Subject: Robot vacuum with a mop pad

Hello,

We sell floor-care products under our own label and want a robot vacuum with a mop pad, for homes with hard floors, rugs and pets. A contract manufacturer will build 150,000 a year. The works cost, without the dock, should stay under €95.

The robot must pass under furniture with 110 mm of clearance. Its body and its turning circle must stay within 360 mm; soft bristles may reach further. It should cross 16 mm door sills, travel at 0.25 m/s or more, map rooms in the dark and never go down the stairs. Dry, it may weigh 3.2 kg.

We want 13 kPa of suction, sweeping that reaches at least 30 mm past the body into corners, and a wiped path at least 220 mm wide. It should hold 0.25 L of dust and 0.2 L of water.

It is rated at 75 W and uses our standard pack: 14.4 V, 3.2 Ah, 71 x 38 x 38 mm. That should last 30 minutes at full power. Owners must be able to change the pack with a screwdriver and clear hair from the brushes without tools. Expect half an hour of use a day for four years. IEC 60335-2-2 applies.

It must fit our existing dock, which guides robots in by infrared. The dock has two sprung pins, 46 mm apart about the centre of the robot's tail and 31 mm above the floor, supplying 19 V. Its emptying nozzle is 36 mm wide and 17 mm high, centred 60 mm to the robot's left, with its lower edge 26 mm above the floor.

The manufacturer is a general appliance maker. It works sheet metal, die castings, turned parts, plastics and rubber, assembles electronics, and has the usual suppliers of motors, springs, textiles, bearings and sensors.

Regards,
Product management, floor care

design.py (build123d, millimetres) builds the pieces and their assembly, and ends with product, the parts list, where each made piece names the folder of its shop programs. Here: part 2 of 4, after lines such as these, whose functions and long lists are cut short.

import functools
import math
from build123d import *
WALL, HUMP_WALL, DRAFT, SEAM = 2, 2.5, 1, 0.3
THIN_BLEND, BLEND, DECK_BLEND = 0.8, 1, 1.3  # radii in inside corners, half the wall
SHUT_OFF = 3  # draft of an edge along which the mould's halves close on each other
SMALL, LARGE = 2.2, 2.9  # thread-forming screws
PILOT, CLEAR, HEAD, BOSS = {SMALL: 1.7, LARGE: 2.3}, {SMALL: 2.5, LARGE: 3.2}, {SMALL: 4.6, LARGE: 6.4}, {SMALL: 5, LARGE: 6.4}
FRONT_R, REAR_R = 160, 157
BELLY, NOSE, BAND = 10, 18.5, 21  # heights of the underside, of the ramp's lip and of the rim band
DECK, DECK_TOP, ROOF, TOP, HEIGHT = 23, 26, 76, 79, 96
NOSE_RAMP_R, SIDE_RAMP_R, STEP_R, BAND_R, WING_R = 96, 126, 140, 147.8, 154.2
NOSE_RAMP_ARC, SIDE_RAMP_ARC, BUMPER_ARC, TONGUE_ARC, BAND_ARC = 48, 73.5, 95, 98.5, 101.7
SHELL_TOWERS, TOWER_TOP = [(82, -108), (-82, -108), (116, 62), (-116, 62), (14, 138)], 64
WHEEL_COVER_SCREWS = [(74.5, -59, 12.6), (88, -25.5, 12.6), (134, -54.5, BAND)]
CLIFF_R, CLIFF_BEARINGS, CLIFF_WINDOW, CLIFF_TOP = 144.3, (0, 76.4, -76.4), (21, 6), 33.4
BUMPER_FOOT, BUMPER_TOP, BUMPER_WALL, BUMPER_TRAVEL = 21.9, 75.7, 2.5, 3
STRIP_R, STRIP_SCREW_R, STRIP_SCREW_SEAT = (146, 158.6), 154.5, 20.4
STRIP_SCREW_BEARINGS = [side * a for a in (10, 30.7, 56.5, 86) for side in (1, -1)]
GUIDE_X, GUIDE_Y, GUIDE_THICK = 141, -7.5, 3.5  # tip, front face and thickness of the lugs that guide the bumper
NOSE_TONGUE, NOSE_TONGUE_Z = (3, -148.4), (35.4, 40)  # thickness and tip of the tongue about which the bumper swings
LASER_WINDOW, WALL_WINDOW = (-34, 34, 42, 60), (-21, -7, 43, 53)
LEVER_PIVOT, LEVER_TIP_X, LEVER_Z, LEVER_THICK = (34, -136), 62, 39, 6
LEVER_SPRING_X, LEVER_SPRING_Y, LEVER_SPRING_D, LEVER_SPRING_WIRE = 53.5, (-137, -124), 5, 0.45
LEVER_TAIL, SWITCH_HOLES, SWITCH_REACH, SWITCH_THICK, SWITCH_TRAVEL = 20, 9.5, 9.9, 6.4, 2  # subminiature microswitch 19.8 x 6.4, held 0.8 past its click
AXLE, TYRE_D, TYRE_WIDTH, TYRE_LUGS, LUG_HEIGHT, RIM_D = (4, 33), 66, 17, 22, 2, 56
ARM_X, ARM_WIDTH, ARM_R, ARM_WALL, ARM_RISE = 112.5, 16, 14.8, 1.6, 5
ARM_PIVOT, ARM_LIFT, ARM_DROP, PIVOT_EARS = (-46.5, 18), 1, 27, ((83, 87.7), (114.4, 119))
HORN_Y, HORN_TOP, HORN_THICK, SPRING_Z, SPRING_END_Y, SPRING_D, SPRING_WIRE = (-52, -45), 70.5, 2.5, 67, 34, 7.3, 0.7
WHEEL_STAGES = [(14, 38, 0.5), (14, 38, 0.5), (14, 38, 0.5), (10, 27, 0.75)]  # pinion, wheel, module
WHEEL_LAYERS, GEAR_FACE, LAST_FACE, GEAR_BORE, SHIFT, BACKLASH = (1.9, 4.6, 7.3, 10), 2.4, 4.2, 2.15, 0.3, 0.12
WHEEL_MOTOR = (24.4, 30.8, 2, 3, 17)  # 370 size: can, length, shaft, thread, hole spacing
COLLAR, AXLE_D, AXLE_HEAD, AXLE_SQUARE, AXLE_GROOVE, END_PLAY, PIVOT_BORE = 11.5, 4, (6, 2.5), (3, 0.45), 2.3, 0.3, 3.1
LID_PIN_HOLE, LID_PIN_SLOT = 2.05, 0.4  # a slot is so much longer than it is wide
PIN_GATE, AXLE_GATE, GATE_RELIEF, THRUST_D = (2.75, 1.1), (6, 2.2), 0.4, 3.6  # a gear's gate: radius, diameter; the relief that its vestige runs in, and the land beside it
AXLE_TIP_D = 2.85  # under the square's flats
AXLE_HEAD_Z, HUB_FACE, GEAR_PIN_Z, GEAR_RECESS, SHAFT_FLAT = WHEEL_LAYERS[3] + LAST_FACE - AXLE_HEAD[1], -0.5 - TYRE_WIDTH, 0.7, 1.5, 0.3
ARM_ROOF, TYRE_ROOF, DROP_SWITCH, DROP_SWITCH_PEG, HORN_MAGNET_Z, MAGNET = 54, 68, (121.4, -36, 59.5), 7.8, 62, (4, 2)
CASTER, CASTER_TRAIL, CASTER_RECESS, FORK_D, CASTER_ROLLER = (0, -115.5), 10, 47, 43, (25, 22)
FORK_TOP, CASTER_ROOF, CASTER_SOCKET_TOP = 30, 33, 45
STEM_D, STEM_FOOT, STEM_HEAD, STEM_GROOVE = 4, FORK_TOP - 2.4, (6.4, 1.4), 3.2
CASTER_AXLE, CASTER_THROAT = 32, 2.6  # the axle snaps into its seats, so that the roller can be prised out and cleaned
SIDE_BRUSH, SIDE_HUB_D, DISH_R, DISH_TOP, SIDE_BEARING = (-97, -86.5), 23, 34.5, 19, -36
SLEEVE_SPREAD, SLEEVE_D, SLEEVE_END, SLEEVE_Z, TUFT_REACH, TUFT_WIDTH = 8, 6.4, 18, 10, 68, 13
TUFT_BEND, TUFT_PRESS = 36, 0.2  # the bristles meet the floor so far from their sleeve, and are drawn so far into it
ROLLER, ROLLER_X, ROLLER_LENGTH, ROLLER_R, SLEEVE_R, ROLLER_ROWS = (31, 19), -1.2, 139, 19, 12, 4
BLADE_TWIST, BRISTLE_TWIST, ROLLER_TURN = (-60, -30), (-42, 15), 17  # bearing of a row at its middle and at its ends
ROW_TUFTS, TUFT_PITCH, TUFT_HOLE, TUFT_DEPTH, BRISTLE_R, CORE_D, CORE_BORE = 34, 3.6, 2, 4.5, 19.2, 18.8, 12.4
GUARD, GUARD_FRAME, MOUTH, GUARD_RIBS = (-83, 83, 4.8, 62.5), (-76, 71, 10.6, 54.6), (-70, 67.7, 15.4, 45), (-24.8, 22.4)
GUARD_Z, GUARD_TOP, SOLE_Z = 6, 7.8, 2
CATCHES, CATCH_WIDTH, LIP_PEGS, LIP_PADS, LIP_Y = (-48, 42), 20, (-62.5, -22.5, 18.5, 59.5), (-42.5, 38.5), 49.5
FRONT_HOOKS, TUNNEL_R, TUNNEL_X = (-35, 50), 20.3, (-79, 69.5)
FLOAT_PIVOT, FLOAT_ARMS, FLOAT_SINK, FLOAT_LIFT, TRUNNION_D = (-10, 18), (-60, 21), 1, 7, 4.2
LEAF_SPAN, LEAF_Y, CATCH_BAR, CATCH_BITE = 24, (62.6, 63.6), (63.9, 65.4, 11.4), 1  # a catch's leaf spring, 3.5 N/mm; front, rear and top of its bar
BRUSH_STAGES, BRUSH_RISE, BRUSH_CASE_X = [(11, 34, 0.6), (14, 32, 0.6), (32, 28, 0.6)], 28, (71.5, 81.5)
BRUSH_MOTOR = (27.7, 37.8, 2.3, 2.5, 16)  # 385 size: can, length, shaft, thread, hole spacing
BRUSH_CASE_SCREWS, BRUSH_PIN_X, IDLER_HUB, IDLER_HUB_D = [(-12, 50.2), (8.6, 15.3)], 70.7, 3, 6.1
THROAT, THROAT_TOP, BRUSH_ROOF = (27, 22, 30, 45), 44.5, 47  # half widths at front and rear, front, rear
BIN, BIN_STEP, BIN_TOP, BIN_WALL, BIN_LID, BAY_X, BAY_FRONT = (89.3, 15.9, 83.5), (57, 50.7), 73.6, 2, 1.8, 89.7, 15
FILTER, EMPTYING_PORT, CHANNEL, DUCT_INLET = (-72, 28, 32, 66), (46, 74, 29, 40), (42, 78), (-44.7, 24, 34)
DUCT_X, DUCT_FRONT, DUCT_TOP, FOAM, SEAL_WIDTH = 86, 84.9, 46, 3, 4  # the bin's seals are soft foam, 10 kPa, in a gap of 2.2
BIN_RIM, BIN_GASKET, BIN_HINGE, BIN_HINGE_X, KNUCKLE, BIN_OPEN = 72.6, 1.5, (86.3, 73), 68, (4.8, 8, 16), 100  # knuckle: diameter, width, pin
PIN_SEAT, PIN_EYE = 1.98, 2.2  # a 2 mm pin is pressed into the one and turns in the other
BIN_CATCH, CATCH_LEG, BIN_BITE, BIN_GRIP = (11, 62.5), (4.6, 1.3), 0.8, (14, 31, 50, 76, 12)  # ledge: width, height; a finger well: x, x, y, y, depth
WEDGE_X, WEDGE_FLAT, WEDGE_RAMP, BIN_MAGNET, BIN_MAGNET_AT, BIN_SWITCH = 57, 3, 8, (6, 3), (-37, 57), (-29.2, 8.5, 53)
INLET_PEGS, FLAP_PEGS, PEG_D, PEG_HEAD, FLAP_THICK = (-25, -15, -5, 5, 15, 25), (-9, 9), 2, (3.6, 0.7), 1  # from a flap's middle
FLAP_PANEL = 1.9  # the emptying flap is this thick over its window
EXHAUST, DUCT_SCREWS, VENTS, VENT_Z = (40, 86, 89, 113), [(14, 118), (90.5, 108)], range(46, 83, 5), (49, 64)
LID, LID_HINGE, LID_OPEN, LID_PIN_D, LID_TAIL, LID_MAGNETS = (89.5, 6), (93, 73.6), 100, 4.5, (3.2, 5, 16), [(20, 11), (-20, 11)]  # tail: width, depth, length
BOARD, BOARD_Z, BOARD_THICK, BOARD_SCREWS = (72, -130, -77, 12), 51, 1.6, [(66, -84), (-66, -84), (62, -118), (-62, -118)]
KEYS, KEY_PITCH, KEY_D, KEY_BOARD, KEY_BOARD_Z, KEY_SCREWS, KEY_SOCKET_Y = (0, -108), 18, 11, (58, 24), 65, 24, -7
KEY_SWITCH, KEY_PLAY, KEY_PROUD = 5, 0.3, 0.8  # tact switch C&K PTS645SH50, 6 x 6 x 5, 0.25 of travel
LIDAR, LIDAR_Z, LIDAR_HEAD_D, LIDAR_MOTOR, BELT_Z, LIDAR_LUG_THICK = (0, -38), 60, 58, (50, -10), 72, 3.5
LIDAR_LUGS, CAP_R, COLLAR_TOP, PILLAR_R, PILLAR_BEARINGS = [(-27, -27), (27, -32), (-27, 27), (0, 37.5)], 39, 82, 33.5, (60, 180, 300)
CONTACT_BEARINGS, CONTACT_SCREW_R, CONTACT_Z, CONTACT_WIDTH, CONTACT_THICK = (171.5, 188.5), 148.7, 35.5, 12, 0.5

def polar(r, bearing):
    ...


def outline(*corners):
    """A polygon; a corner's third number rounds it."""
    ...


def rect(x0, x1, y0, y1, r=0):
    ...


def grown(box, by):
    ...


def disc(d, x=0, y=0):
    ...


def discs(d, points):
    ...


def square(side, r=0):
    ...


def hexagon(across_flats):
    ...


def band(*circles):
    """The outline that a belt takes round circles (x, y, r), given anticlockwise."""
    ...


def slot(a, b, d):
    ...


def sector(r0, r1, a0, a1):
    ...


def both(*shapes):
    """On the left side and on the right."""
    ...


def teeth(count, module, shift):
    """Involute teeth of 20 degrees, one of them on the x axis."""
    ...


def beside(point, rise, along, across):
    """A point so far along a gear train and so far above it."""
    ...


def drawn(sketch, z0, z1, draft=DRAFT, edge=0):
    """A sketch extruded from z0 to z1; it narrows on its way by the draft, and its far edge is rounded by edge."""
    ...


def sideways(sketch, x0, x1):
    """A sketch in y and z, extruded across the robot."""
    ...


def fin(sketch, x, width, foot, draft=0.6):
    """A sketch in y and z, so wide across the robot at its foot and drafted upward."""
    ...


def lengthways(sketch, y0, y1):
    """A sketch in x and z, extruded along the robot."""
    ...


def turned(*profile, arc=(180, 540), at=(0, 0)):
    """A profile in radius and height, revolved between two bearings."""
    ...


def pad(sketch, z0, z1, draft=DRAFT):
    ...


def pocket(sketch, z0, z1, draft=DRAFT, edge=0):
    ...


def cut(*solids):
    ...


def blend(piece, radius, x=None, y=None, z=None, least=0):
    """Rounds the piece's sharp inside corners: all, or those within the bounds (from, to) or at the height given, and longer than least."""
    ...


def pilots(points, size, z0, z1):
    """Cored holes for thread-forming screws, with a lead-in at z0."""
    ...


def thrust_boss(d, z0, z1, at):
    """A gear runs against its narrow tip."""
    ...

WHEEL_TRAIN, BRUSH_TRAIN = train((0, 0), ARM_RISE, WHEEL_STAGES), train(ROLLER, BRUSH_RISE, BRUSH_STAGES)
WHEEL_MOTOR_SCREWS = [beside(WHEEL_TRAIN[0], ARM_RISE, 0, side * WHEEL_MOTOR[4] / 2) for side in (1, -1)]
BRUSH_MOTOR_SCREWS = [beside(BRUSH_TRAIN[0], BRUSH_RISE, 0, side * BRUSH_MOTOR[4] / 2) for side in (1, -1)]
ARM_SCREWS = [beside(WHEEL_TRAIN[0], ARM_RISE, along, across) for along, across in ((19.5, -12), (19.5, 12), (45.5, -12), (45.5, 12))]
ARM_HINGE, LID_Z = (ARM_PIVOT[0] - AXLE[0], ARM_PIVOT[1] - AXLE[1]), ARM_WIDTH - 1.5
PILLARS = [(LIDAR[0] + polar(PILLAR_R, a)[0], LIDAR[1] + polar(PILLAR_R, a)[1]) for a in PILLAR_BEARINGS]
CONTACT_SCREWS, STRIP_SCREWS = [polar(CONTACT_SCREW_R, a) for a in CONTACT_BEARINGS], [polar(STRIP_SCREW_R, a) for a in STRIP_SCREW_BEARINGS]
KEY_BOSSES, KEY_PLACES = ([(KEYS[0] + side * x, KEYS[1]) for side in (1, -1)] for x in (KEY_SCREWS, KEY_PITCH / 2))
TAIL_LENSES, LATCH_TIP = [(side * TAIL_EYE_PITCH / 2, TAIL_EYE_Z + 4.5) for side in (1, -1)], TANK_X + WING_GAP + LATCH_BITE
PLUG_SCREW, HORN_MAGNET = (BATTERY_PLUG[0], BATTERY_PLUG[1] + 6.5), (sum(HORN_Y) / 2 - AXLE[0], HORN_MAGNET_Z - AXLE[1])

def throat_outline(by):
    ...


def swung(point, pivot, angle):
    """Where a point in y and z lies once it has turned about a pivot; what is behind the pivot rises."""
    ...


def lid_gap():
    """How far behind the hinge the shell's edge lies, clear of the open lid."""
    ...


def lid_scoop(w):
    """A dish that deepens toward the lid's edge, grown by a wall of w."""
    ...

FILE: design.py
def top_shell_blank():
    lean = (TOP - DECK) * math.tan(math.radians(DRAFT))
    with BuildPart() as shell:
        add(turned((0, DECK), (REAR_R, DECK), (REAR_R - lean, TOP, 2.8), (0, TOP)))
        add(turned((0, TOP), (CAP_R + 2.5, TOP), (CAP_R - 0.5, COLLAR_TOP), (0, COLLAR_TOP), at=LIDAR))
        pocket(disc(2 * REAR_R - 5), DECK, ROOF, edge=DECK_BLEND)
        pocket(disc(2 * CAP_R - 4, *LIDAR), ROOF - 1, COLLAR_TOP - WALL)
        # The skirt turns in at its two ends and leaves the front to the bumper
        pad(both(sector(BAND_R + 1, REAR_R - 1.2, BAND_ARC - 3, BAND_ARC + 1.2)), ROOF + 0.5, DECK)
        pocket(sector(100, 170, -BAND_ARC, BAND_ARC), DECK - 1, ROOF)
        # A tapering bevel leans the outer edge of each end for the mould's shut-off
        pocket(both(Rot(0, 0, BAND_ARC) * Pos(0, -REAR_R) * outline((8, -6), (-6, 8), (-6, -6))), DECK - 1, ROOF, 1.4)
        pad(sector(BAND_R + 0.6, BAND_R + 3, -BUMPER_ARC, BUMPER_ARC), ROOF, 62)
        pad([rect(-x, x, y - 0.8, y + 0.8) for x, y in ((76, -129), (121, -88))] + both(rect(95, 145, 52, 53.6), rect(60, 61.6, -128.5, -88.5), rect(60, 61.6, -87.5, 3)), ROOF, ROOF - 3, 0)
        add(lid_scoop(WALL))
        cut(lid_scoop(0))
        pad(discs(BOSS[LARGE], SHELL_TOWERS), ROOF, TOWER_TOP)
        pad(discs(BOSS[SMALL], KEY_BOSSES), ROOF, KEY_BOARD_Z + BOARD_THICK)
        cut(pilots(SHELL_TOWERS, LARGE, TOWER_TOP, ROOF), pilots(KEY_BOSSES, SMALL, KEY_BOARD_Z + BOARD_THICK, ROOF))
        opening = outline((-LID[0] - SEAM, LID[1] - SEAM, 6), (LID[0] + SEAM, LID[1] - SEAM, 6), (LID[0] + SEAM, LID_HINGE[0] + lid_gap()), (-LID[0] - SEAM, LID_HINGE[0] + lid_gap()))
        pocket([opening, disc(LIDAR_HEAD_D + 3, *LIDAR), *discs(KEY_D + 0.4, KEY_PLACES), *discs(CLEAR[SMALL], PILLARS)], ROOF - 1, HEIGHT, 0)
        # Notches for the charging contacts and the emptying port
        pocket([Rot(0, 0, a) * rect(-CONTACT_WIDTH / 2 - 1.1, CONTACT_WIDTH / 2 + 1.1, -165, -150) for a in CONTACT_BEARINGS], DECK - 1, CONTACT_Z + 0.9, SHUT_OFF)
        pocket(rect(*grown((*CHANNEL, 125, 160), 0.7)), DECK - 1, DUCT_TOP - HUMP_WALL, SHUT_OFF)
    return shell.part


def vent_slots():
    """The exhaust's vents, and two eyes for the dock receivers."""
    slots = [(x, slot((x, VENT_Z[0]), (x, VENT_Z[1]), 2.6)) for x in VENTS] + [(x, disc(6.5, x, z)) for x, z in TAIL_LENSES]
    return [lengthways(shape, math.sqrt((REAR_R - 5) ** 2 - x * x), 200) for x, shape in slots]


@functools.cache
def make_top_shell():
    with BuildPart() as shell:
        add(top_shell_blank())
        cut(vent_slots())
    return shell.part


def make_lid():
    (y, z), (x, front) = LID_HINGE, LID
    r, (width, depth, length) = TOP - z, LID_TAIL
    # A tail hangs plumb against its stop when the lid is open
    heel, toe = (swung((y - depth, z + rise), LID_HINGE, LID_OPEN) for rise in (0, -length))
    with BuildPart() as lid:
        add(sideways(outline((front, ROOF), (y + 1, ROOF), (y + 1.8, z), (y + r, z), (y + r, TOP, r), (front, TOP)), -x, x))
        front_end, rear_end = BIN[2] + 1, toe[0] + 0.3
        add(both(sideways(outline((front_end, ROOF + 1), (front_end + 0.1, z), (rear_end, z), (rear_end - 0.1, ROOF - 1), (y + 3, ROOF - 0.4), (y + 2, ROOF + 1)), x - width, x)))
        add(both(sideways(outline((front_end + 0.4, z), heel, toe, (toe[0] + 0.1, z)), x - width + 0.1, x - 0.1)))
        add(both(sideways(disc(LID_PIN_D, y, z), x - 2.5, x + 3.5)))
        pocket(discs(MAGNET[0] + 0.1, LID_MAGNETS), z, ROOF + MAGNET[1], 0)
        pocket(both(rect(x - 6, x + 1, front - 1, front + 6) - disc(12, x - 6, front + 6)), z, TOP + 1, 0)
    return lid.part


def make_turret_cap():
    pillars = [polar(PILLAR_R, a) for a in PILLAR_BEARINGS]
    with BuildPart() as cap:
        add(turned((0, HEIGHT - 5), (CAP_R, HEIGHT - 5), (CAP_R - 0.2, HEIGHT, 3), (0, HEIGHT)))
        pocket(disc(2 * CAP_R - 3.6), HEIGHT - 6, HEIGHT - WALL)
        pad(discs(5.2, pillars), HEIGHT - 1, COLLAR_TOP)
        cut(pilots(pillars, SMALL, COLLAR_TOP, HEIGHT - WALL))
        pocket(disc(56) - disc(54.8), HEIGHT - 0.3, HEIGHT + 1, 0)
    return cap.part


def make_keys():
    places, low = [(side * KEY_PITCH / 2, 0) for side in (1, -1)], KEY_BOARD_Z + BOARD_THICK
    with BuildPart() as keys:
        pad(slot(*places, 20), ROOF, low)
        add([turned((0, ROOF), (KEY_D / 2, ROOF), (KEY_D / 2 - 0.1, TOP + KEY_PROUD, 0.8), (0, TOP + KEY_PROUD), at=p) for p in places])
        pocket(slot(*places, 16.5), low - 1, ROOF - 1)
        pad(discs(3.4, places), ROOF - 0.5, low + KEY_SWITCH + KEY_PLAY)
    return keys.part


# Bumper

def bumper_r(z):
    return FRONT_R - (BUMPER_TOP - z) * math.tan(math.radians(DRAFT))


def bumper_wall(outside, inside, arc, z0=BUMPER_FOOT, z1=BUMPER_TOP, edge=0):
    """A leaning band between two depths under the bumper's face."""
    return turned((bumper_r(z0) - inside, z0), (bumper_r(z0) - outside, z0), (bumper_r(z1) - outside, z1, edge), (bumper_r(z1) - inside, z1), arc=arc)


def bumper_blank():
    with BuildPart() as bumper:
        add(bumper_wall(0, BUMPER_WALL, (-100, 100), edge=1.5) & drawn(sector(140, 170, -BUMPER_ARC - 0.2, BUMPER_ARC + 0.2), TOP, BAND, 0.6))
        tongue = bumper_wall(1.7, 3.8, (90, 100)) & drawn(sector(140, 170, 80, TONGUE_ARC + 0.2), TOP, BAND, SHUT_OFF)
        add(both(tongue - drawn(sector(140, 170, 80, BUMPER_ARC - 1), TOP, BAND, 0.6)))
        boss = outline((-2.5, -STRIP_SCREW_R + 2.5, 2.4), (2.5, -STRIP_SCREW_R + 2.5, 2.4), (2.5, -158), (-2.5, -158))
        pad([Rot(0, 0, a) * boss for a in STRIP_SCREW_BEARINGS], BUMPER_FOOT, 31)
        cut(pilots(STRIP_SCREWS, SMALL, BUMPER_FOOT, 32))
        # Guide lugs, and two rests that ride on the deck
        lug = outline((GUIDE_X, DECK_TOP + 0.1), (150, DECK_TOP + 0.1), (151.5, BUMPER_FOOT), (158, BUMPER_FOOT), (158, 42), (GUIDE_X + 0.2, 32))
        add(both(lengthways(lug, -20, 20) & drawn(rect(130, 170, GUIDE_Y - 0.03, GUIDE_Y + GUIDE_THICK + 0.03), BUMPER_FOOT, 45, 0.5)))
        rest = outline((-150.7, DECK_TOP + 0.2), (-150.9, 30), (-158, 38), (-158, BUMPER_FOOT), (-156.1, BUMPER_FOOT), (-155.9, DECK_TOP + 0.2))
        add(both(Rot(0, 0, 45) * fin(rest, 0, 2.2, BUMPER_FOOT)))
        # The tongue slides and turns between two cheeks of the chassis
        (thick, tip), (low, high), wall = NOSE_TONGUE, NOSE_TONGUE_Z, BUMPER_WALL - bumper_r(BUMPER_FOOT)
        add(fin(outline((-158, BUMPER_FOOT), (wall + 0.05, BUMPER_FOOT), (wall + 0.8, low), (tip, low), (tip - 0.1, high), (-158, high)), 0, thick + 0.3, BUMPER_FOOT))
    return bumper.part


def window_prisms(by):
    return lengthways(rect(*grown(LASER_WINDOW, by), 6 + by), -200, -148), sideways(rect(*grown(WALL_WINDOW, by), 3 + by), -200, -152)


@functools.cache
def make_bumper():
    with BuildPart() as bumper:
        add(bumper_blank())
        cut(window_prisms(0))
    return bumper.part


def window_pane(k, plane):
    """A pane flush with the bumper's face, with a flange that is glued behind the wall."""
    arc = ((-20, 20), (-95, -75))[k]
    with BuildPart() as pane:
        add(bumper_wall(0, BUMPER_WALL, arc) & window_prisms(-0.1)[k])
        add(bumper_wall(BUMPER_WALL, BUMPER_WALL + 1.1, arc) & window_prisms(1.5)[k])
        add(plane.to_local_coords(pane.part), mode=Mode.REPLACE)
    return pane.part


LASER_PANE, WALL_PANE = Plane((0, -FRONT_R, 0), x_dir=(1, 0, 0), z_dir=(0, -1, 0)), Plane((-FRONT_R, 0, 0), x_dir=(0, -1, 0), z_dir=(-1, 0, 0))


def make_laser_window():
    return window_pane(0, LASER_PANE)


def make_wall_window():
    return window_pane(1, WALL_PANE)


@functools.cache
def make_bumper_strip():
    cliff_notch = outline((-19.5, -142), (-14.5, -153.7, 3), (14.5, -153.7, 3), (19.5, -142))
    brush_notch = outline((-24, -141), (-13, -152, 12), (13, -152, 12), (24, -141))
    x, y, _ = WHEEL_COVER_SCREWS[2]
    with BuildPart() as strip:
        add(turned((STRIP_R[0], NOSE), (STRIP_R[1] - 0.1, NOSE, 0.6), (STRIP_R[1], BUMPER_FOOT), (151.3, BUMPER_FOOT), (151.1, BAND - 0.3), (STRIP_R[0] - 0.05, BAND - 0.3), arc=(-TONGUE_ARC, TONGUE_ARC)))
        pocket([Rot(0, 0, a) * cliff_notch for a in CLIFF_BEARINGS] + both(Rot(0, 0, 45) * brush_notch), NOSE - 1, DECK)
        pocket(both(outline((x - 6, y - 8), (x + 3.2, y - 6.6, 3), (x + 8.4, y + 8), (x, y + 10)), outline((143, 12), (158, 26), (143, 26))), NOSE - 1, DECK)
        pocket(both(sector(157.4, FRONT_R, BUMPER_ARC, 100)), DECK, NOSE - 1)
        pocket(discs(HEAD[SMALL], STRIP_SCREWS), NOSE - 1, STRIP_SCREW_SEAT, 2)
        pocket(discs(CLEAR[SMALL], STRIP_SCREWS), 0, 30, 0)
    return strip.part


def make_bumper_lever():
    """Its tip bears on the bumper, its tail holds a switch shut until the bumper is struck."""
    reach = bumper_r(LEVER_Z - LEVER_THICK / 2) - BUMPER_WALL - 2
    tip = (LEVER_TIP_X - LEVER_PIVOT[0], -math.sqrt(reach**2 - LEVER_TIP_X**2) - LEVER_PIVOT[1])
    x, y, half = LEVER_SPRING_X - LEVER_PIVOT[0], LEVER_SPRING_Y[0] - LEVER_PIVOT[1], LEVER_THICK / 2
    with BuildPart() as lever:
        shape = disc(8.4).fuse(band((0, 0, 1.8), (*tip, 2)), rect(-1.2, 1.2, 0, LEVER_TAIL + 3), rect(x - 3, x + 3, y - 3.5, y))
        pad(shape - disc(4.8), 0, half, 0.5)
        mirror(about=Plane.XY)
        add(lengthways(disc(3.6, x, 0), y - 1, y + 3))
    return lever.part


# Wheel modules

def arm_outline(by=0):
    return band((*WHEEL_TRAIN[0][:2], ARM_R + by), (0, 0, ARM_R + by))


def arm_profile():
    """The arm, with the ridge under its hub."""
    return arm_outline() + slot((-4.5, 1 - ARM_R), (-4.5, 0.5 - ARM_R), 3)


@functools.cache
def gear_case_blank(side):
    motor, pins = WHEEL_TRAIN[0][:2], WHEEL_TRAIN[1:4]
    with BuildPart() as case:
        pad(arm_profile(), 0, LID_Z, 0.6)
        pad(band((*motor, 12), (*ARM_HINGE, 3.4)), 0, ARM_WALL, 0)
        pocket(arm_outline(-ARM_WALL).cut(*discs(4.6, ARM_SCREWS)), LID_Z, ARM_WALL, 0.6)
        blend(case, THIN_BLEND, z=(ARM_WALL, LID_Z))
        # A relief under the first gear's gate, and the bosses of the pins
        pocket(disc(2 * sum(PIN_GATE), *pins[0][:2]), ARM_WALL, ARM_WALL - GATE_RELIEF)
        add([drawn(disc(4, x, y), 1, z + GEAR_RECESS - 0.15) for (x, y, _), z in zip(pins[:2], WHEEL_LAYERS)])
        add(thrust_boss(5, 1, WHEEL_LAYERS[2] - 0.15, pins[2][:2]))
        # Bearing collar and pivot sleeve
        pad(disc(12.8), 0, -COLLAR)
        blend(case, THIN_BLEND, z=0)
        pad(disc(6.8, *ARM_HINGE), 0, PIVOT_EARS[0][1] + 0.2 - ARM_X, 0.6)
        # A cradle under the motor ties the sleeve to the case's wall
        pad(Pos(*motor) * sector(WHEEL_MOTOR[0] / 2 + 0.2, ARM_R - 0.1, -44, 56), 0, -20, 0.6)
        pad(rect(ARM_HINGE[0] - 1.7, ARM_HINGE[0] + 1.3, ARM_HINGE[1] + 2, ARM_HINGE[1] + 6), 0, -19, 0.6)
        cut(turned((0, -COLLAR), (4.8, -COLLAR), (4.48, 0.3 - COLLAR), (4.48, 4 - COLLAR), (3.9, 4 - COLLAR), (3.8, ARM_WALL - 4), (4.48, ARM_WALL - 4), (4.48, ARM_WALL - 0.3), (4.8, ARM_WALL), (0, ARM_WALL)))
        pocket(disc(2.9, *ARM_HINGE), ARM_WALL, -30, 0.6)
        pocket([disc(6.5, *motor), *discs(3.2, WHEEL_MOTOR_SCREWS)], -30, ARM_WALL, 0)
        pocket(discs(1.98, pins), GEAR_PIN_Z, LID_Z, 0)
        cut(pilots(ARM_SCREWS, SMALL, LID_Z, 5))
        if side < 0:
            mirror(about=Plane.XY, mode=Mode.REPLACE)
    return case.part


def make_gear_case(side):
    with BuildPart() as case:
        add(gear_case_blank(side))
        pocket(disc(PIVOT_BORE, *ARM_HINGE), -30, 30, 0)
    return case.part


@functools.cache
def make_gear_lid(side):
    pins, (front, rear), top = WHEEL_TRAIN[1:4], (y - AXLE[0] for y in HORN_Y), HORN_TOP - AXLE[1]
    with BuildPart() as lid:
        pad(arm_profile(), LID_Z, ARM_WIDTH, 0)
        # Horn for the suspension spring
        pad(outline((front, 10), (rear, 10), (rear, top, 2), (front, top, 2)), LID_Z, LID_Z + HORN_THICK, 0)
        add([drawn(disc(5, x, y), LID_Z, z) for (x, y, _), z in zip(pins, WHEEL_LAYERS[2:])])
        # The pins' holes are blind, and a post keeps the pinion on its shaft
        pad(discs(4.4, pins), ARM_WIDTH, GEAR_PIN_Z + 16.9)
        # The last pin locates the lid; the other two stand in slots along the train, which take up the scatter of the centres
        slots = [slot(*(beside(p, ARM_RISE, way * LID_PIN_SLOT / 2, 0) for way in (-1, 1)), LID_PIN_HOLE) for p in pins[:2]]
        pocket([*slots, disc(LID_PIN_HOLE, *pins[2][:2])], 0, GEAR_PIN_Z + 16.1, 0)
        # A ring groove clears the axle gear's gate
        pocket(disc(2 * AXLE_GATE[0] + AXLE_GATE[1] + 1) - disc(2 * AXLE_GATE[0] - AXLE_GATE[1] - 1), LID_Z, LID_Z + GATE_RELIEF)
        pad(disc(5.6, *WHEEL_TRAIN[0][:2]), LID_Z, WHEEL_LAYERS[0] + 3.3)
        pocket(disc(2.9, *WHEEL_TRAIN[0][:2]), 0, LID_Z)
        pocket([*discs(CLEAR[SMALL], ARM_SCREWS), disc(2.6, rear - 2.8, SPRING_Z - AXLE[1]), disc(MAGNET[0] + 0.1, *HORN_MAGNET)], 0, 20, 0)
        if side < 0:
            mirror(about=Plane.XY, mode=Mode.REPLACE)
    return lid.part


def make_left_gear_case():
    return make_gear_case(1)


def make_right_gear_case():
    return make_gear_case(-1)


def make_left_gear_lid():
    return make_gear_lid(1)


def make_right_gear_lid():
    return make_gear_lid(-1)


def flatted(d):
    """The section of a motor's shaft, with its flat."""
    return disc(d) & rect(-d, d / 2 - SHAFT_FLAT, -d, d)

def pinion(stage, face, bore):
    with BuildPart() as gear:
        pad(teeth(stage[0], stage[2], SHIFT), 0, face, 0)
        pocket(flatted(bore), 0, face, 0)
    return gear.part


def compound_gear(driven, driving, face, length):
    with BuildPart() as gear:
        pad(teeth(driven[1], driven[2], -SHIFT), 0, face, 0)
        pad(teeth(driving[0], driving[2], SHIFT), face, length, 0)
        pocket(disc(GEAR_BORE), 0, length, 0)
    return gear.part


def make_wheel_pinion():
    return pinion(WHEEL_STAGES[0], 3, WHEEL_MOTOR[2] - 0.04)


def make_step_gear():
    """Its recess makes room for a long seat of its pin."""
    with BuildPart() as gear:
        add(compound_gear(*WHEEL_STAGES[:2], GEAR_FACE, GEAR_FACE + 2.8))
        pocket(disc(4.3), 0, GEAR_RECESS)
    return gear.part


def make_third_gear():
    return compound_gear(*WHEEL_STAGES[2:], GEAR_FACE, GEAR_FACE + LAST_FACE + 0.4)


def make_axle_gear():
    z, (_, count, module) = WHEEL_LAYERS[3], WHEEL_STAGES[3]
    with BuildPart() as gear:
        pad(teeth(count, module, -SHIFT), z, z + LAST_FACE, 0)
        add(turned((0, ARM_WALL), (2.8, ARM_WALL), (3.3, ARM_WALL + 1), (3.45, z), (0, z)))
        pocket(disc(AXLE_D + 0.25), ARM_WALL, AXLE_HEAD_Z, 0.55)
        pocket(hexagon(AXLE_HEAD[0] + 0.1), AXLE_HEAD_Z, 20, 0)
    return gear.part


def make_axle():
    """Headed from wire: a hexagon head in the gear, a square in the hub, and a groove for DIN 6799 2.3."""
    head, clip, r, tip, groove = AXLE_HEAD_Z, HUB_FACE - END_PLAY, AXLE_D / 2, AXLE_TIP_D / 2, AXLE_GROOVE / 2
    with BuildPart() as axle:
        add(turned((0, clip - 1.65), (tip - 0.2, clip - 1.65), (tip, clip - 1.45), (tip, clip - 0.65), (groove, clip - 0.65), (groove, clip), (tip, clip), (tip, -COLLAR), (r, -COLLAR), (r, head), (0, head)))
        pad(square(*AXLE_SQUARE), HUB_FACE + 0.1, -COLLAR, 0)
        pad(hexagon(AXLE_HEAD[0]), head, head + AXLE_HEAD[1], 0)
    return axle.part


def rim_body():
    return drawn(disc(RIM_D), TYRE_WIDTH / 2, -TYRE_WIDTH / 2)


def make_wheel_hub():
    low, high = -TYRE_WIDTH / 2, TYRE_WIDTH / 2
    with BuildPart() as hub:
        add(rim_body())
        pocket(disc(RIM_D - 4), high, low + WALL)
        # Labyrinth ring round the bearing collar, and spokes
        pad(disc(17.4) - disc(13.6), low + 1, high - 1)
        pad([Rot(0, 0, a) * rect(7.8, RIM_D / 2 - 1.2, -0.75, 0.75) for a in range(0, 360, 45)], low + 1, high - 5)
        add(turned((0, low), (4, low), (3.9, high - COLLAR - 0.8), (2.8, high + 0.5 - COLLAR), (0, high + 0.5 - COLLAR)))
        blend(hub, THIN_BLEND)
        pocket(square(AXLE_SQUARE[0] + 0.1), low, high, 0)
    return hub.part


def tyre_blank():
    r, pitch = TYRE_D / 2, 360 / TYRE_LUGS
    with BuildPart() as tyre:
        for way, start in ((1, 0), (-1, pitch / 2)):
            tread = disc(TYRE_D - 2 * LUG_HEIGHT).fuse(*(sector(r - 4, r, a - 0.29 * pitch, a + 0.29 * pitch) for a in (start + k * pitch for k in range(TYRE_LUGS))))
            pad(tread, 0, way * TYRE_WIDTH / 2, 0.6)
    return tyre.part


def make_tyre():
    with BuildPart() as tyre:
        add(tyre_blank())
        cut(rim_body())
    return tyre.part


# Caster

def fork_dome(w):
    return drawn(disc(FORK_D - 2 * w), FORK_TOP + w, 0) & Pos(0, 8, 36) * Solid.make_sphere(31.5 - w)


def caster_fork_blank():
    d, width = CASTER_ROLLER
    with BuildPart() as hollow:
        add(fork_dome(1.8))
        pocket(rect(-13.9, 13.9, -5.9, 30, 3), 0, 40)
        pocket(rect(-16, 16, CASTER_TRAIL - 7, CASTER_TRAIL + 7, 2) + rect(-30, 30, CASTER_TRAIL - 3.4, CASTER_TRAIL + 3.4), 0, d / 2 + 4.6)
    with BuildPart() as fork:
        add(fork_dome(0))
        cut(hollow.part)
        pad(disc(8), FORK_TOP, CASTER_ROOF - 0.05, 0)
        arch = Wire([Edge.make_three_point_arc((-width / 2 - 0.8, -1), (0, -4), (width / 2 + 0.8, -1)), *Wire.make_polygon([(width / 2 + 0.8, -1), (width / 2 + 0.8, 30), (-width / 2 - 0.8, 30), (-width / 2 - 0.8, -1)], close=False).edges()])
        pocket(Face(arch), 0, STEM_FOOT)
        pocket(rect(-14, 14, CASTER_TRAIL - 5, CASTER_TRAIL + 5, 2), 0, d / 2 + 3)
        pocket(disc(STEM_D - 0.05), 20, 40, 0)
        pocket(rect(-CASTER_AXLE / 2 - 0.3, CASTER_AXLE / 2 + 0.3, CASTER_TRAIL - CASTER_THROAT / 2 - 0.12, CASTER_TRAIL + CASTER_THROAT / 2 + 0.12), 0, d / 2, 0.6)
    return fork.part


def caster_bore():
    return sideways(disc(2.95, CASTER_TRAIL, CASTER_ROLLER[0] / 2), -CASTER_AXLE / 2 - 0.3, 60)


def make_caster_fork():
    with BuildPart() as fork:
        add(caster_fork_blank())
        cut(caster_bore())
    return fork.part


def make_caster_roller():
    r, half = CASTER_ROLLER[0] / 2, CASTER_ROLLER[1] / 2
    with BuildPart() as roller:
        crown = Edge.make_tangent_arc((r, 0), (0, 1), (r - 3, half))
        add(turned(Face(Wire([crown, *Wire.make_polygon([crown @ 1, (7.7, half), (7.4, 1), (3.2, 1), (2.8, 13.6), (1.74, 13.6), (1.6, 0), crown @ 0], close=False).edges()]))))
        mirror(about=Plane.XY)
    return roller.part


def make_caster_stem():
    """Headed from wire, with a groove for DIN 6799 3.2."""
    r, (head_d, head), low, neck, groove = STEM_D / 2, STEM_HEAD, STEM_FOOT, STEM_GROOVE / 2, CASTER_SOCKET_TOP + END_PLAY
    with BuildPart() as stem:
        add(turned((0, low - head), (head_d / 2, low - head, 0.4), (head_d / 2, low), (r, low), (r, groove), (neck, groove), (neck, groove + 0.65), (r, groove + 0.65), (r, groove + 1.9), (r - 0.4, groove + 2.3), (0, groove + 2.3)))
    return stem.part


# Side brush

def side_hub_blank():
    r, z = SIDE_HUB_D / 2, SLEEVE_Z
    with BuildPart() as hub:
        add(turned((0, z - 4), (r - 1, z - 2.6, 2.4), (r, z), (r - 0.2, z + 4), (r - 1.8, z + 4), (r - 2, z), (4.6, z), (4.4, BAND), (0, BAND)))
        add([lengthways(disc(SLEEVE_D, side * SLEEVE_SPREAD, z), -SLEEVE_END, 0) for side in (1, -1)])
        pocket(rect(-2.65, 2.65, -2.65, 2.65), BAND, z - 1.6, 0.6)
    return hub.part


def side_hub_cores():
    """Sockets for the tufts and windows for the shaft's barbs."""
    socket = turned((0, -60), (2, -60), (2, 8 - SLEEVE_END), (1.7, 8 - SLEEVE_END), (1.5, -1.6), (0, -1.6))
    return [Pos(side * SLEEVE_SPREAD, 0, SLEEVE_Z) * Rot(-90, 0, 0) * socket for side in (1, -1)] + [lengthways(rect(-1.5, 1.5, 14.5, 16.5), -60, 6)]


def make_side_brush_hub():
    with BuildPart() as hub:
        add(side_hub_blank())
        cut(side_hub_cores())
    return hub.part


def make_tuft():
    reach, strands, floor = TUFT_REACH - SLEEVE_END, 7, 0.8 - TUFT_PRESS - SLEEVE_Z
    with BuildPart() as tuft:
        add(lengthways(disc(3.9), -0.3, 8))
        add(lengthways(rect(-2.6, 2.6, -1.6, 1.6, 1), -4, -0.2))
        for k in range(strands):
            across = (k - (strands - 1) / 2) / strands
            stations = [(4.6 * across, -3, 0, 0.3, 1.2), (0.8 * TUFT_WIDTH * across, -TUFT_BEND, floor + 0.3, 0.6, 0.9), (TUFT_WIDTH * across, -reach + k % 2 + 6 * across**2, floor, 0.75, 0.8)]
            add(Solid.make_loft([(Plane.XZ.offset(-y) * rect(x - w, x + w, z - h, z + h)).outer_wire() for x, y, z, w, h in stations], ruled=True))
    return tuft.part


# Main brush

def tunnel(r, foot):
    y, z = ROLLER
    lean = (z - foot) * math.tan(math.radians(DRAFT))
    return band((y - r - lean, foot, 0), (y + r + lean, foot, 0), (y, z, r))


def brush_case_outline(w):
    motor, idler = BRUSH_TRAIN[0][:2], BRUSH_TRAIN[2][:2]
    return band((7 + w, GUARD_TOP + w, 0), (ROLLER[0] + 11.6 - w, GUARD_TOP + w, 0), (*ROLLER, 11.2 - w), (*idler, 14 - w), (*motor, 13.2 - w), (5.5 + w, 14 + w / 2, 0))


def brush_housing_blank():
    (x0, x1), (y, z), outer = TUNNEL_X, FLOAT_PIVOT, TUNNEL_R + WALL
    front, rear = ROLLER[0] - outer + 1, ROLLER[0] + outer - 1
    with BuildPart() as housing:
        add(sideways(tunnel(outer, GUARD_TOP), -90, 90) & drawn(rect(x0 - 2.4, x1 + 2.3, 0, 60), GUARD_TOP, 50))
        add(sideways(tunnel(outer, GUARD_TOP), -90, 90) & drawn(rect(x0 - 2.9, 0, 0, 60), GUARD_TOP, 50, SHUT_OFF))
        add(sideways(brush_case_outline(0), 60, BRUSH_CASE_X[1]) & drawn(rect(x1 - 0.7, 90, -40, 60), GUARD_TOP, 60, 0.6))
        pad(throat_outline(0), 30, THROAT_TOP)
        blend(housing, THIN_BLEND, x=(-THROAT[0], THROAT[0]))
        # Arms with the trunnions on which the module floats
        arm = outline((y, z), (3, z), (6, 13), (6.2, GUARD_TOP), (front, GUARD_TOP), (front + 1, 21), (y + 3, 21), (y, z + 1))
        add([fin(arm, x, 6.2, GUARD_TOP) for x in FLOAT_ARMS])
        add([sideways(disc(TRUNNION_D, y, z), x - 6.3, x + 6.3) for x in FLOAT_ARMS])
        # Bars behind which the guard's hooks and catches hold, and the two lugs on which the module hangs when the robot is lifted
        cheek = outline((2.5, 15), (5.3, 15), (5.7, GUARD_TOP), (front, GUARD_TOP), (front, 17), (2.5, 17))
        add([fin(cheek, x + side * 7.2, 2, GUARD_TOP) for x in FRONT_HOOKS for side in (1, -1)])
        pad([rect(x - 7.2, x + 7.2, 2.5, 4.5) for x in FRONT_HOOKS], 15, 17, 0)
        pad([rect(x - LEAF_SPAN - 4.4, x + LEAF_SPAN + 4.4, rear, CATCH_BAR[1]) - rect(x - LEAF_SPAN - 2.7, x + LEAF_SPAN + 2.7, rear + 2.4, CATCH_BAR[0]) for x in CATCHES], GUARD_TOP, CATCH_BAR[2])
        rest = swung((rear + 0.9, BELLY + WALL), FLOAT_PIVOT, FLOAT_SINK)[1]
        for side, root in ((-1, x0 - 1), (1, x1 + 1)):
            lug = outline((side * 87, rest), (side * 83, rest), (side * 82.8, GUARD_TOP), (root, GUARD_TOP), (root, 19), (side * 87, 16.5))
            add(lengthways(lug, 0, 60) & drawn(rect(-90, 90, rear - 0.7, rear + 0.9), GUARD_TOP, 20, 0.6))
        blend(housing, THIN_BLEND, z=CATCH_BAR[2])
        # The tunnel is open at the roller's free end, so that the roller slides off its square
        cut(sideways(tunnel(TUNNEL_R, GUARD_TOP - 1), -90, 90) & drawn(rect(-95, x1 + 0.3, 0, 60), GUARD_TOP - 1, 50))
        blend(housing, THIN_BLEND, x=(x1, x1 + 0.3), y=(ROLLER[0] - TUNNEL_R - 0.5, ROLLER[0] + TUNNEL_R + 0.5))
        pocket(throat_outline(-1.3), 30, THROAT_TOP + 1)
    return housing.part


def brush_case_core():
    """The room of the gear case, with its bosses and bores."""
    (x0, x1), motor, compound, idler = BRUSH_CASE_X, *(g[:2] for g in BRUSH_TRAIN[:3])
    with BuildPart() as core:
        pad(brush_case_outline(1.5).cut(*discs(4.6, BRUSH_CASE_SCREWS)), x1, x0, 0.6)
        fillet(core.edges().group_by(Axis.Z)[0], THIN_BLEND)
        cut(drawn(disc(5, *compound), x0 - 1, x0 + 1.5), thrust_boss(5, x0 - 1, x0 + 5.5 - IDLER_HUB, idler), drawn(disc(16, *ROLLER), x0 - 1, x0 + 4))
        pad([disc(10.1, *motor), *discs(2.7, BRUSH_MOTOR_SCREWS)], TUNNEL_X[1], x1, 0)
        pad(disc(10.6, *ROLLER), TUNNEL_X[1] - 0.5, x1, 0)
        pad(discs(1.97, (compound, idler)), BRUSH_PIN_X, x1, 0)
        pad(disc(12.96, *ROLLER), x0 - 1, x1, 0)
        add(pilots(BRUSH_CASE_SCREWS, SMALL, x1, x0 + 1))
    return Plane.YZ * core.part


def brush_motor_seat():
    return sideways(disc(BRUSH_MOTOR[0] + 0.5, *BRUSH_TRAIN[0][:2]), -130, TUNNEL_X[1])


@functools.cache
def make_brush_housing():
    with BuildPart() as housing:
        add(brush_housing_blank())
        cut(brush_case_core(), brush_motor_seat())
    return housing.part


def make_brush_gear_cover():
    with BuildPart() as cover:
        pad(brush_case_outline(0), 0, 1.5, 0)
        # The pins' holes are blind, and a post keeps the pinion on its shaft
        pad(discs(4.4, BRUSH_TRAIN[1:3]), 1.5, 2.1)
        pocket(discs(2.05, BRUSH_TRAIN[1:3]), 0, BRUSH_PIN_X + 12.1 - BRUSH_CASE_X[1], 0)
        pad(disc(5.6, *BRUSH_TRAIN[0][:2]), 0, -4.5)
        pocket(disc(2.9, *BRUSH_TRAIN[0][:2]), -4.5, 0)
        pocket(discs(CLEAR[SMALL], BRUSH_CASE_SCREWS), 0, 2, 0)
    return cover.part


def make_brush_pinion():
    return pinion(BRUSH_STAGES[0], 3.8, BRUSH_MOTOR[2] - 0.04)


def make_brush_step_gear():
    return compound_gear(*BRUSH_STAGES[:2], 3.4, 8.1)


def make_brush_idler():
    """Its long hub halves the load on the pin; both gear cases are greased."""
    with BuildPart() as gear:
        pad(disc(IDLER_HUB_D), 0, -IDLER_HUB)
        pad(teeth(BRUSH_STAGES[1][1], BRUSH_STAGES[1][2], -SHIFT), 0, 4.1, 0)
        pocket(disc(15.4) - disc(5.4), 4.1, 2)
        pocket(disc(GEAR_BORE), -IDLER_HUB, 5, 0)
    return gear.part


def make_roller_gear():
    """Its journal sits in bearing 686 and its square drives the roller."""
    with BuildPart() as gear:
        pad(teeth(BRUSH_STAGES[2][1], BRUSH_STAGES[2][2], SHIFT), 0, 4.1, 0)
        add(turned((0, -8), (2.8, -8), (3.02, -7.6), (3.02, -1.7), (3.8, -1.7), (3.85, 0), (0, 0)))
        pad(Rot(0, 0, ROLLER_TURN - BRUSH_TRAIN[3][2]) * square(4.2, 0.5), -8, -12.3, 2)
        pocket(disc(13) - disc(6.6), 4.1, 2)
        pocket(disc(2.8), 4.1, -7)
    return gear.part


def row_bearing(twist, z):
    """A row of the roller is a V: a blade turns evenly, a row of bristles fast near the middle and slowly at the ends."""
    t = abs(z) / (ROLLER_LENGTH / 2)
    return twist[0] + (twist[1] - twist[0]) * (1 - (1 - t) ** 2 if twist is BRISTLE_TWIST else t)


def roller_row(section, twist, half=ROLLER_LENGTH / 2):
    """A section lofted along both legs of a row."""
    return [Solid.make_loft([Pos(0, 0, z) * Rot(0, 0, row_bearing(twist, z)) * section.outer_wire() for z in (way * half * k / 6 for k in range(7))]) for way in (1, -1)]


def core_body():
    return drawn(disc(CORE_D), -ROLLER_LENGTH / 2 - 0.6, ROLLER_LENGTH / 2 + 0.6, 0.5)


def tuft_places(rows=ROLLER_ROWS):
    """Place along the roller, bearing and the core's radius, for each tuft."""
    along = [TUFT_PITCH * (k - (ROW_TUFTS - 1) / 2) for k in range(ROW_TUFTS)]
    return [(z, row_bearing(BRISTLE_TWIST, z) + k * 360 / ROLLER_ROWS, CORE_D / 2 - (z + ROLLER_LENGTH / 2 + 0.6) * math.tan(math.radians(0.5))) for k in range(rows) for z in along]


def roller_core_blank():
    end = ROLLER_LENGTH / 2 + 0.6
    with BuildPart() as core:
        add(core_body())
        pocket(disc(CORE_BORE), -end, end - 9, 0.5)
        pocket(disc(15), -end, 7 - end, 0.5)
        pocket(square(4.4), end, end - 7.3, 1.5)
        pocket(disc(12.6) - disc(9), end, end - 7)
    return core.part


def make_roller_core():
    """Drilled for its tufts."""
    with BuildPart() as core:
        add(roller_core_blank())
        cut([Rot(0, 0, a) * lengthways(disc(TUFT_HOLE, 0, z), -r - 1, TUFT_DEPTH - r) for z, a, r in tuft_places()])
    return core.part


@functools.cache
def roller_sleeve_blank():
    blade = outline((-1, -10.5), (-0.55, -ROLLER_R), (0.55, -ROLLER_R), (1, -10.5))
    rows = [Rot(0, 0, k * 360 / ROLLER_ROWS) for k in range(ROLLER_ROWS)]
    with BuildPart() as sleeve:
        pad(disc(2 * SLEEVE_R), -ROLLER_LENGTH / 2, ROLLER_LENGTH / 2, 0)
        add([row * leg for leg in roller_row(blade, BLADE_TWIST) for row in rows])
        # Lanes of bare core, in which the tufts stand
        cut([row * leg for leg in roller_row(outline((-1.3, -7.5), (-1.5, -12.4), (1.5, -12.4), (1.3, -7.5)), BRISTLE_TWIST, 62) for row in rows])
        # Notches through which the guard's ribs pass
        cut([drawn(disc(50) - disc(29.6), x - ROLLER_X - 2.3, x - ROLLER_X + 2.3, 0) for x in GUARD_RIBS])
    return sleeve.part


def make_roller_sleeve():
    with BuildPart() as sleeve:
        add(roller_sleeve_blank())
        cut(core_body())
    return sleeve.part


def make_bristle_row():
    """Each tuft is stapled into its own hole in the rigid core; a thin web makes the row one piece."""
    with BuildPart() as row:
        add(roller_row(rect(-0.4, 0.4, -13.6, -12.8), BRISTLE_TWIST, 60))
        tufts, root = [], TUFT_HOLE / 2 + 0.02
        for z, a, r in tuft_places(1):
            tip = 14.8 if min(abs(z + ROLLER_X - x) for x in GUARD_RIBS) < 3.4 else BRISTLE_R
            tufts.append(Rot(0, 0, a) * Pos(0, 0, z) * Rot(90, 0, 0) * turned((0, r - 3), (root, r - 3), (root, 12.5), (1.75, tip), (0, tip)))
        add(tufts)
    return row.part


def make_roller_plug():
    """It closes the core and holds the steel stub that runs in the end cap."""
    with BuildPart() as plug:
        add(turned((0, 5), (1.47, 5), (1.47, -1.2), (9.2, -1.2), (9.2, 0), (7.42, 0), (7.37, 6), (5.8, 6), (5.7, 0.6), (3.1, 0.6), (3, 6.2), (0, 6.2)))
    return plug.part


def make_roller_end_cap():
    with BuildPart() as cap:
        pad(tunnel(TUNNEL_R - 0.15, GUARD_TOP), 0, 5.7, 0.5)
        pocket(tunnel(TUNNEL_R - 1.8, GUARD_TOP + 1.7) - disc(6.6, *ROLLER), 0, 4)
        pocket(disc(3.2, *ROLLER), 0, 7, 0)
    return cap.part


def lip_studs():
    return [disc(3, x, LIP_Y) for x in LIP_PEGS] + [rect(x - 5.7, x + 5.7, LIP_Y - 2, LIP_Y + 2) for x in LIP_PADS]


@functools.cache
def make_brush_guard():
    x0, x1, y0, y1 = GUARD_FRAME
    (front, rear), ledge, low, top = LEAF_Y, CATCH_BAR[2] + 0.15, 9, 14
    leaning = lambda y, z: (y + (z - low) / 100, z)
    leaf = outline((front, low), (rear, low), leaning(rear, top), leaning(front, top))
    catch = outline((61, 4.5), leaning(rear, 4.5), leaning(rear, ledge), (CATCH_BAR[0] + CATCH_BITE, ledge), leaning(rear, top), leaning(front, top), (front, low), (front - 0.25, GUARD_Z), (60.9, GUARD_Z))
    post = outline((58.5, GUARD_TOP), (GUARD[3], GUARD_TOP), (front, low), (rear, low), leaning(rear, top), (front - 1, top))
    hook = outline((GUARD[2] - 0.05, GUARD_TOP), (6.8, GUARD_TOP), (6.4, 19.5), (5, 19.5), (3.2, 17.05), (4.6, 17.05))
    with BuildPart() as guard:
        pad(rect(*GUARD, 1).cut(*(rect(x - 13, x + 13, 58.3, 70) for x in CATCHES)), GUARD_TOP, GUARD_Z)
        # A groove runs round the sole, bridged by a pip at each end
        pocket(rect(*grown(GUARD_FRAME, 0.9), 1.9).cut(rect(-99, 99, ROLLER[0] - 1.8, ROLLER[0] + 1.8)) - rect(*GUARD_FRAME, 1), GUARD_Z, GUARD_Z + 0.5, 0)
        pad(rect(*GUARD_FRAME, 1), GUARD_Z, SOLE_Z, 5)
        cut(sideways(outline((y0 - 1, SOLE_Z + 3), (y0 - 1, 0), (MOUTH[2] + 2.4, 0)), x0 - 1, x1 + 1))
        pocket(rect(x0 + 2, x1 - 2, MOUTH[2] - 0.8, y1 - 2, 1), GUARD_TOP, SOLE_Z + 1.8, 3)
        pocket(rect(*MOUTH).cut(*(rect(x - 1.5, x + 1.5, 0, 60) for x in GUARD_RIBS)), 0, GUARD_TOP, 0)
        pad(lip_studs(), SOLE_Z, SOLE_Z - 1.4, 0)
        add([sideways(catch, x - 20, x + 20) & drawn(rect(x - CATCH_WIDTH / 2, x + CATCH_WIDTH / 2, 0, 80), top + 1, 0, 0.6) for x in CATCHES])
        pad([disc(1.6, x, 62) for x in CATCHES], 4.6, 4)
        # Each catch hangs on a leaf between two posts; a rib holds the roller's end cap
        add([sideways(leaf, x - LEAF_SPAN - 1, x + LEAF_SPAN + 1) for x in CATCHES])
        add([fin(post, x + side * (LEAF_SPAN + 1.2), 2.4, GUARD_TOP, SHUT_OFF) for x in CATCHES for side in (1, -1)])
        pad(rect(TUNNEL_X[0] - 1.6, TUNNEL_X[0] + 0.2, ROLLER[0] - 11, ROLLER[0] + 11), GUARD_TOP, GUARD_TOP + 4)
        add([fin(hook, x, 12, GUARD_TOP, SHUT_OFF) for x in FRONT_HOOKS])  # the guard is hung on by these and swung shut
    return guard.part


def make_floor_lip():
    with BuildPart() as lip:
        add(sideways(outline((MOUTH[3] - 0.3, 0.3), (MOUTH[3] + 1.2, 0.8), (53.5, 0.8), (53.5, SOLE_Z), (MOUTH[3] - 0.3, SOLE_Z)), *grown(MOUTH, 0.5)[:2]))
        pocket(lip_studs(), 0, 3, 0)
    return lip.part


def flare(low, high):
    """The throat's outline, widening from one (offset, height) to another."""
    return drawn(throat_outline(high[0]), high[1], low[1], math.degrees(math.atan((high[0] - low[0]) / (high[1] - low[1]))))


def make_bellows():
    """Its collar straddles the tunnel and is stretched over the throat, its funnel rolls up as the module lifts, and the bin bends its lip down."""
    foot, seat, lip = THROAT_TOP - 3.5, BRUSH_ROOF + HUMP_WALL, BIN_STEP[1] + 0.5
    with BuildPart() as bellows:
        pad(throat_outline(0.7), foot, THROAT_TOP, 0)
        add([flare((0.7, THROAT_TOP), (4.2, seat)), flare((6.6, seat), (8.6, lip))])
        pocket(throat_outline(-0.5), foot, THROAT_TOP, 0)
        cut(sideways(disc(2 * (TUNNEL_R + WALL + THIN_BLEND + 0.2), *ROLLER), -40, 40))
        cut(flare((-0.1, THROAT_TOP), (3.9, seat + 0.7)), flare((6.5, seat + 0.7), (7.7, lip)))
    return bellows.part


# Bin, filter and ducts

BIN_REAR = Pos(0, BIN[2], BIN_TOP) * Rot(-DRAFT, 0, 0) * Pos(0, 0, -BIN_TOP) * Plane.XZ.location * Rot(0, 180, 0)
FLAP_MIDDLE, FLAP_PEG_Z, INLET_PEG_Y = sum(EMPTYING_PORT[:2]) / 2, EMPTYING_PORT[3] + 5, THROAT[2] - 6.8


def bin_body(w, edge=0):
    """Holds 0.3 L."""
    x, front, rear = BIN
    return [drawn(rect(w - x, x - w, y + w, rear - w, 6 - w), BIN_TOP, z + w, edge=edge) for y, z in ((front, BIN_STEP[1]), (BIN_STEP[0], DECK_TOP))]


def peg(staked):
    """It holds a flap; its end is melted down to a head."""
    r, (head_d, head) = PEG_D / 2, PEG_HEAD
    top = FLAP_THICK + head * (1 if staked else (head_d / PEG_D) ** 2)
    end = [(r, FLAP_THICK), (head_d / 2, FLAP_THICK), (head_d / 2, top)] if staked else [(r, top)]
    return turned((0, -1), (r, -1), *end, (0, top))


def bin_front(z):
    return BIN[1] + (BIN_TOP - z) * math.tan(math.radians(DRAFT))


def bin_blank(staked=False):
    floor, (y, z), (d, knuckle, pin), (width, ledge) = BIN_STEP[1] + BIN_WALL, BIN_HINGE, KNUCKLE, BIN_CATCH
    lean = math.tan(math.radians(DRAFT))
    step = BIN_STEP[0] + (BIN_TOP - BIN_STEP[1]) * lean
    with BuildPart() as box:
        add(bin_body(0, THIN_BLEND))
        cove = outline((step, BIN_STEP[1] + 1), (step - 2, BIN_STEP[1] + 1), (step - 2, BIN_STEP[1]), (step, BIN_STEP[1], BLEND), (step + 2 * lean, BIN_STEP[1] - 2), (step + 1, BIN_STEP[1] - 2))
        add(sideways(cove, 6 - BIN[0], BIN[0] - 6))
        cut(bin_body(BIN_WALL, THIN_BLEND))
        pocket(rect(-99, 99, 0, 99), BIN_RIM, TOP, 0)
        pocket(throat_outline(1.5), BIN_STEP[1] - 1, floor + 1, 0)
        add([Pos(x, INLET_PEG_Y, floor) * peg(staked) for x in INLET_PEGS])
        # Cheeks for the lid's hinge pins, the ledge for its catch, and a cradle for the magnet
        cheek = band((BIN[2] - 0.6, z - 3.2, 0), (y, z, d / 2), (BIN[2] + BIN[1] - bin_front(BIN_RIM), BIN_RIM, 0))
        add(both([sideways(cheek, BIN_HINGE_X + side * (knuckle / 2 + 0.2), BIN_HINGE_X + side * (knuckle / 2 + 3)) for side in (1, -1)]))
        ramp = outline((BIN[1] - 0.2 - BIN_BITE, ledge), (BIN[1] + 1, ledge), (BIN[1] + 1, BIN_RIM), (BIN[1] - 0.1, BIN_RIM))
        add(sideways(ramp, -width, width) & drawn(rect(-width / 2, width / 2, 0, 99), BIN_RIM, ledge, 0.6))
        (x, z), (d, thick), wall = BIN_MAGNET_AT, BIN_MAGNET, bin_front(BIN_MAGNET_AT[1]) + BIN_WALL
        pad(rect(x - d / 2 - 1.8, x + d / 2 + 1.8, wall - 1, wall + thick + 1.9), floor - 0.5, z)
        cut(lengthways(band((x + d / 2 + 0.1, z + 1, 0), (x - d / 2 - 0.1, z + 1, 0), (x, z, d / 2 + 0.05)), wall + 0.1, wall + thick + 0.2))
    return box.part


def bin_pin_bores(d):
    return both(sideways(disc(d, *BIN_HINGE), BIN_HINGE_X - KNUCKLE[2] / 2, 150))


def bin_windows():
    return [lengthways(rect(*window, 2), BIN[2] - 4, 130) for window in (FILTER, EMPTYING_PORT)]


def dust_bin(staked):
    with BuildPart() as box:
        add(bin_blank(staked))
        cut(bin_windows(), bin_pin_bores(PIN_SEAT))
        add([BIN_REAR * Pos(x - FLAP_MIDDLE, FLAP_PEG_Z) * peg(staked) for x in FLAP_PEGS])
    return box.part


def make_dust_bin():
    return dust_bin(True)


def bin_lid_blank():
    """It swings up about two pins at the rear; a loop at the front snaps under the bin's ledge."""
    (x, front, rear), (y, z), (d, knuckle, _), top = BIN, BIN_HINGE, KNUCKLE, BIN_TOP + BIN_LID
    (width, ledge), (leg, thick), (x0, x1, y0, y1, depth) = BIN_CATCH, CATCH_LEG, BIN_GRIP
    heel = swung((rear - 0.03, z - 1.5), BIN_HINGE, BIN_OPEN)
    with BuildPart() as lid:
        pad(rect(-x, x, front, rear, 6), BIN_TOP, top, 0)
        pad(rect(*grown((-x, x, front, rear), -0.25 - BIN_WALL), 5.75 - BIN_WALL) - rect(*grown((-x, x, front, rear), -3.9), 2.1), BIN_TOP, BIN_TOP - 3)
        # Two wells, between which thumb and finger pinch it
        pad(both(rect(*grown((x0, x1, y0, y1), 1.6), 7.6)), BIN_TOP, top - depth - 1.6)
        pocket(both(rect(x0, x1, y0, y1, 6)), top, top - depth)
        blend(lid, THIN_BLEND, x=(3 - x, x - 3), y=(front + 3, rear - 3))
        # The knuckle's heel stops the open lid
        barrel = band((*heel, 0), (y, z, d / 2)) + outline((rear - 1, BIN_TOP), (y - d / 2 - 0.1, BIN_TOP), (y - d / 2 - 0.05, z), (y, z), (y, top), (rear - 1, top))
        add(both(sideways(barrel, BIN_HINGE_X - knuckle / 2, BIN_HINGE_X + knuckle / 2)))
        back, foot = front - 0.2, ledge - 2.6
        strap = outline((back - thick, foot), (back - 0.6, foot), (back, ledge - 0.9), (back + 0.13, BIN_TOP), (front + 1, BIN_TOP), (front + 1, top), (back - thick + 0.15, top, 0.8))
        add(both(fin(strap, width / 2 + 0.4 + leg / 2, leg, foot, SHUT_OFF)))
        # A notch over the bar lets the steel that forms it lean
        pocket(rect(-width / 2 - 1, width / 2 + 1, front - 1, front + 0.7), BIN_TOP, top, 0)
        bar = outline((back - 3, foot), (back - 0.6, foot), (back, ledge - 0.9), (back, ledge - 0.1), (back - 1.2, ledge - 0.1), (back - 3, foot + 1.2))
        add(sideways(bar, -width / 2 - 1.5, width / 2 + 1.5))
    return lid.part


def make_bin_lid():
    with BuildPart() as lid:
        add(bin_lid_blank())
        cut(bin_pin_bores(PIN_EYE))
    return lid.part


def make_bin_gasket():
    x, front, rear = BIN
    with BuildPart() as gasket:
        pad(rect(*grown((-x, x, front, rear), -0.1), 5.9) - rect(*grown((-x, x, front, rear), -0.1 - BIN_WALL), 5.9 - BIN_WALL), 0, BIN_GASKET, 0)
    return gasket.part


def flap(x, y0, y1, pegs):
    with BuildPart() as sheet:
        pad(rect(-x, x, y0, y1, 3) - [disc(PEG_D + 0.1, at) for at in pegs], 0, FLAP_THICK, 0)
    return sheet.part


def make_inlet_flap():
    return flap(THROAT[0] + 4, -4, THROAT[3] + 4 - INLET_PEG_Y, INLET_PEGS)


def make_emptying_flap():
    """It bends at its thin top; the thick panel spans the window against the fan's 13 kPa."""
    half, foot = EMPTYING_PORT[1] - FLAP_MIDDLE + 2.5, EMPTYING_PORT[2] - 2 - FLAP_PEG_Z
    with BuildPart() as sheet:
        add(flap(half, foot, 4, FLAP_PEGS))
        pad(rect(0.3 - half, half - 0.3, foot + 0.3, EMPTYING_PORT[3] + 1 - FLAP_PEG_Z, 2.7), FLAP_THICK, FLAP_PANEL)
    return sheet.part


def make_filter():
    x0, x1, z0, z1 = FILTER
    window, pleats = (-x1, -x0, z0, z1), 24
    pitch = (x1 - x0 - 4) / pleats
    fold = [(2 - x1 + k * pitch / 2 - 0.3 * (k == 0) + 0.3 * (k == 2 * pleats), -0.5 - 5 * (k % 2)) for k in range(2 * pleats + 1)]
    with BuildPart() as frame:
        pad(rect(*grown(window, 0.2), 2.2) - rect(*grown(window, -2)), 0, -6.2, 0)
        add(lengthways(outline(*fold, *((x, z + 0.9) for x, z in fold[::-1])), z0 + 1, z1 - 1))
        # Pull tab
        add(lengthways(outline((-x0 - 1.2, -0.5), (-x0 - 1.2, 1.6), (-x0 - 14, 1.6), (-x0 - 14, 0.8), (-x0 - 2, 0.8), (-x0 - 2, -0.5)), (z0 + z1) / 2 - 7, (z0 + z1) / 2 + 7))
    return frame.part


def make_filter_seal():
    x0, x1, z0, z1 = FILTER
    with BuildPart() as seal:
        pad(rect(*grown((-x1, -x0, z0, z1), SEAL_WIDTH - 1), 4) - rect(*grown((-x1, -x0, z0, z1), -1)), 0, FOAM, 0)
    return seal.part


def make_port_seal():
    """An arch round the emptying flap; the deck closes it below."""
    half, top = (CHANNEL[1] - CHANNEL[0]) / 2, 5
    with BuildPart() as seal:
        pad(rect(-half - SEAL_WIDTH, half + SEAL_WIDTH, DECK_TOP + 0.1 - FLAP_PEG_Z, top + SEAL_WIDTH) - rect(-half, half, -40, top, 2), 0, FOAM, 0)
    return seal.part
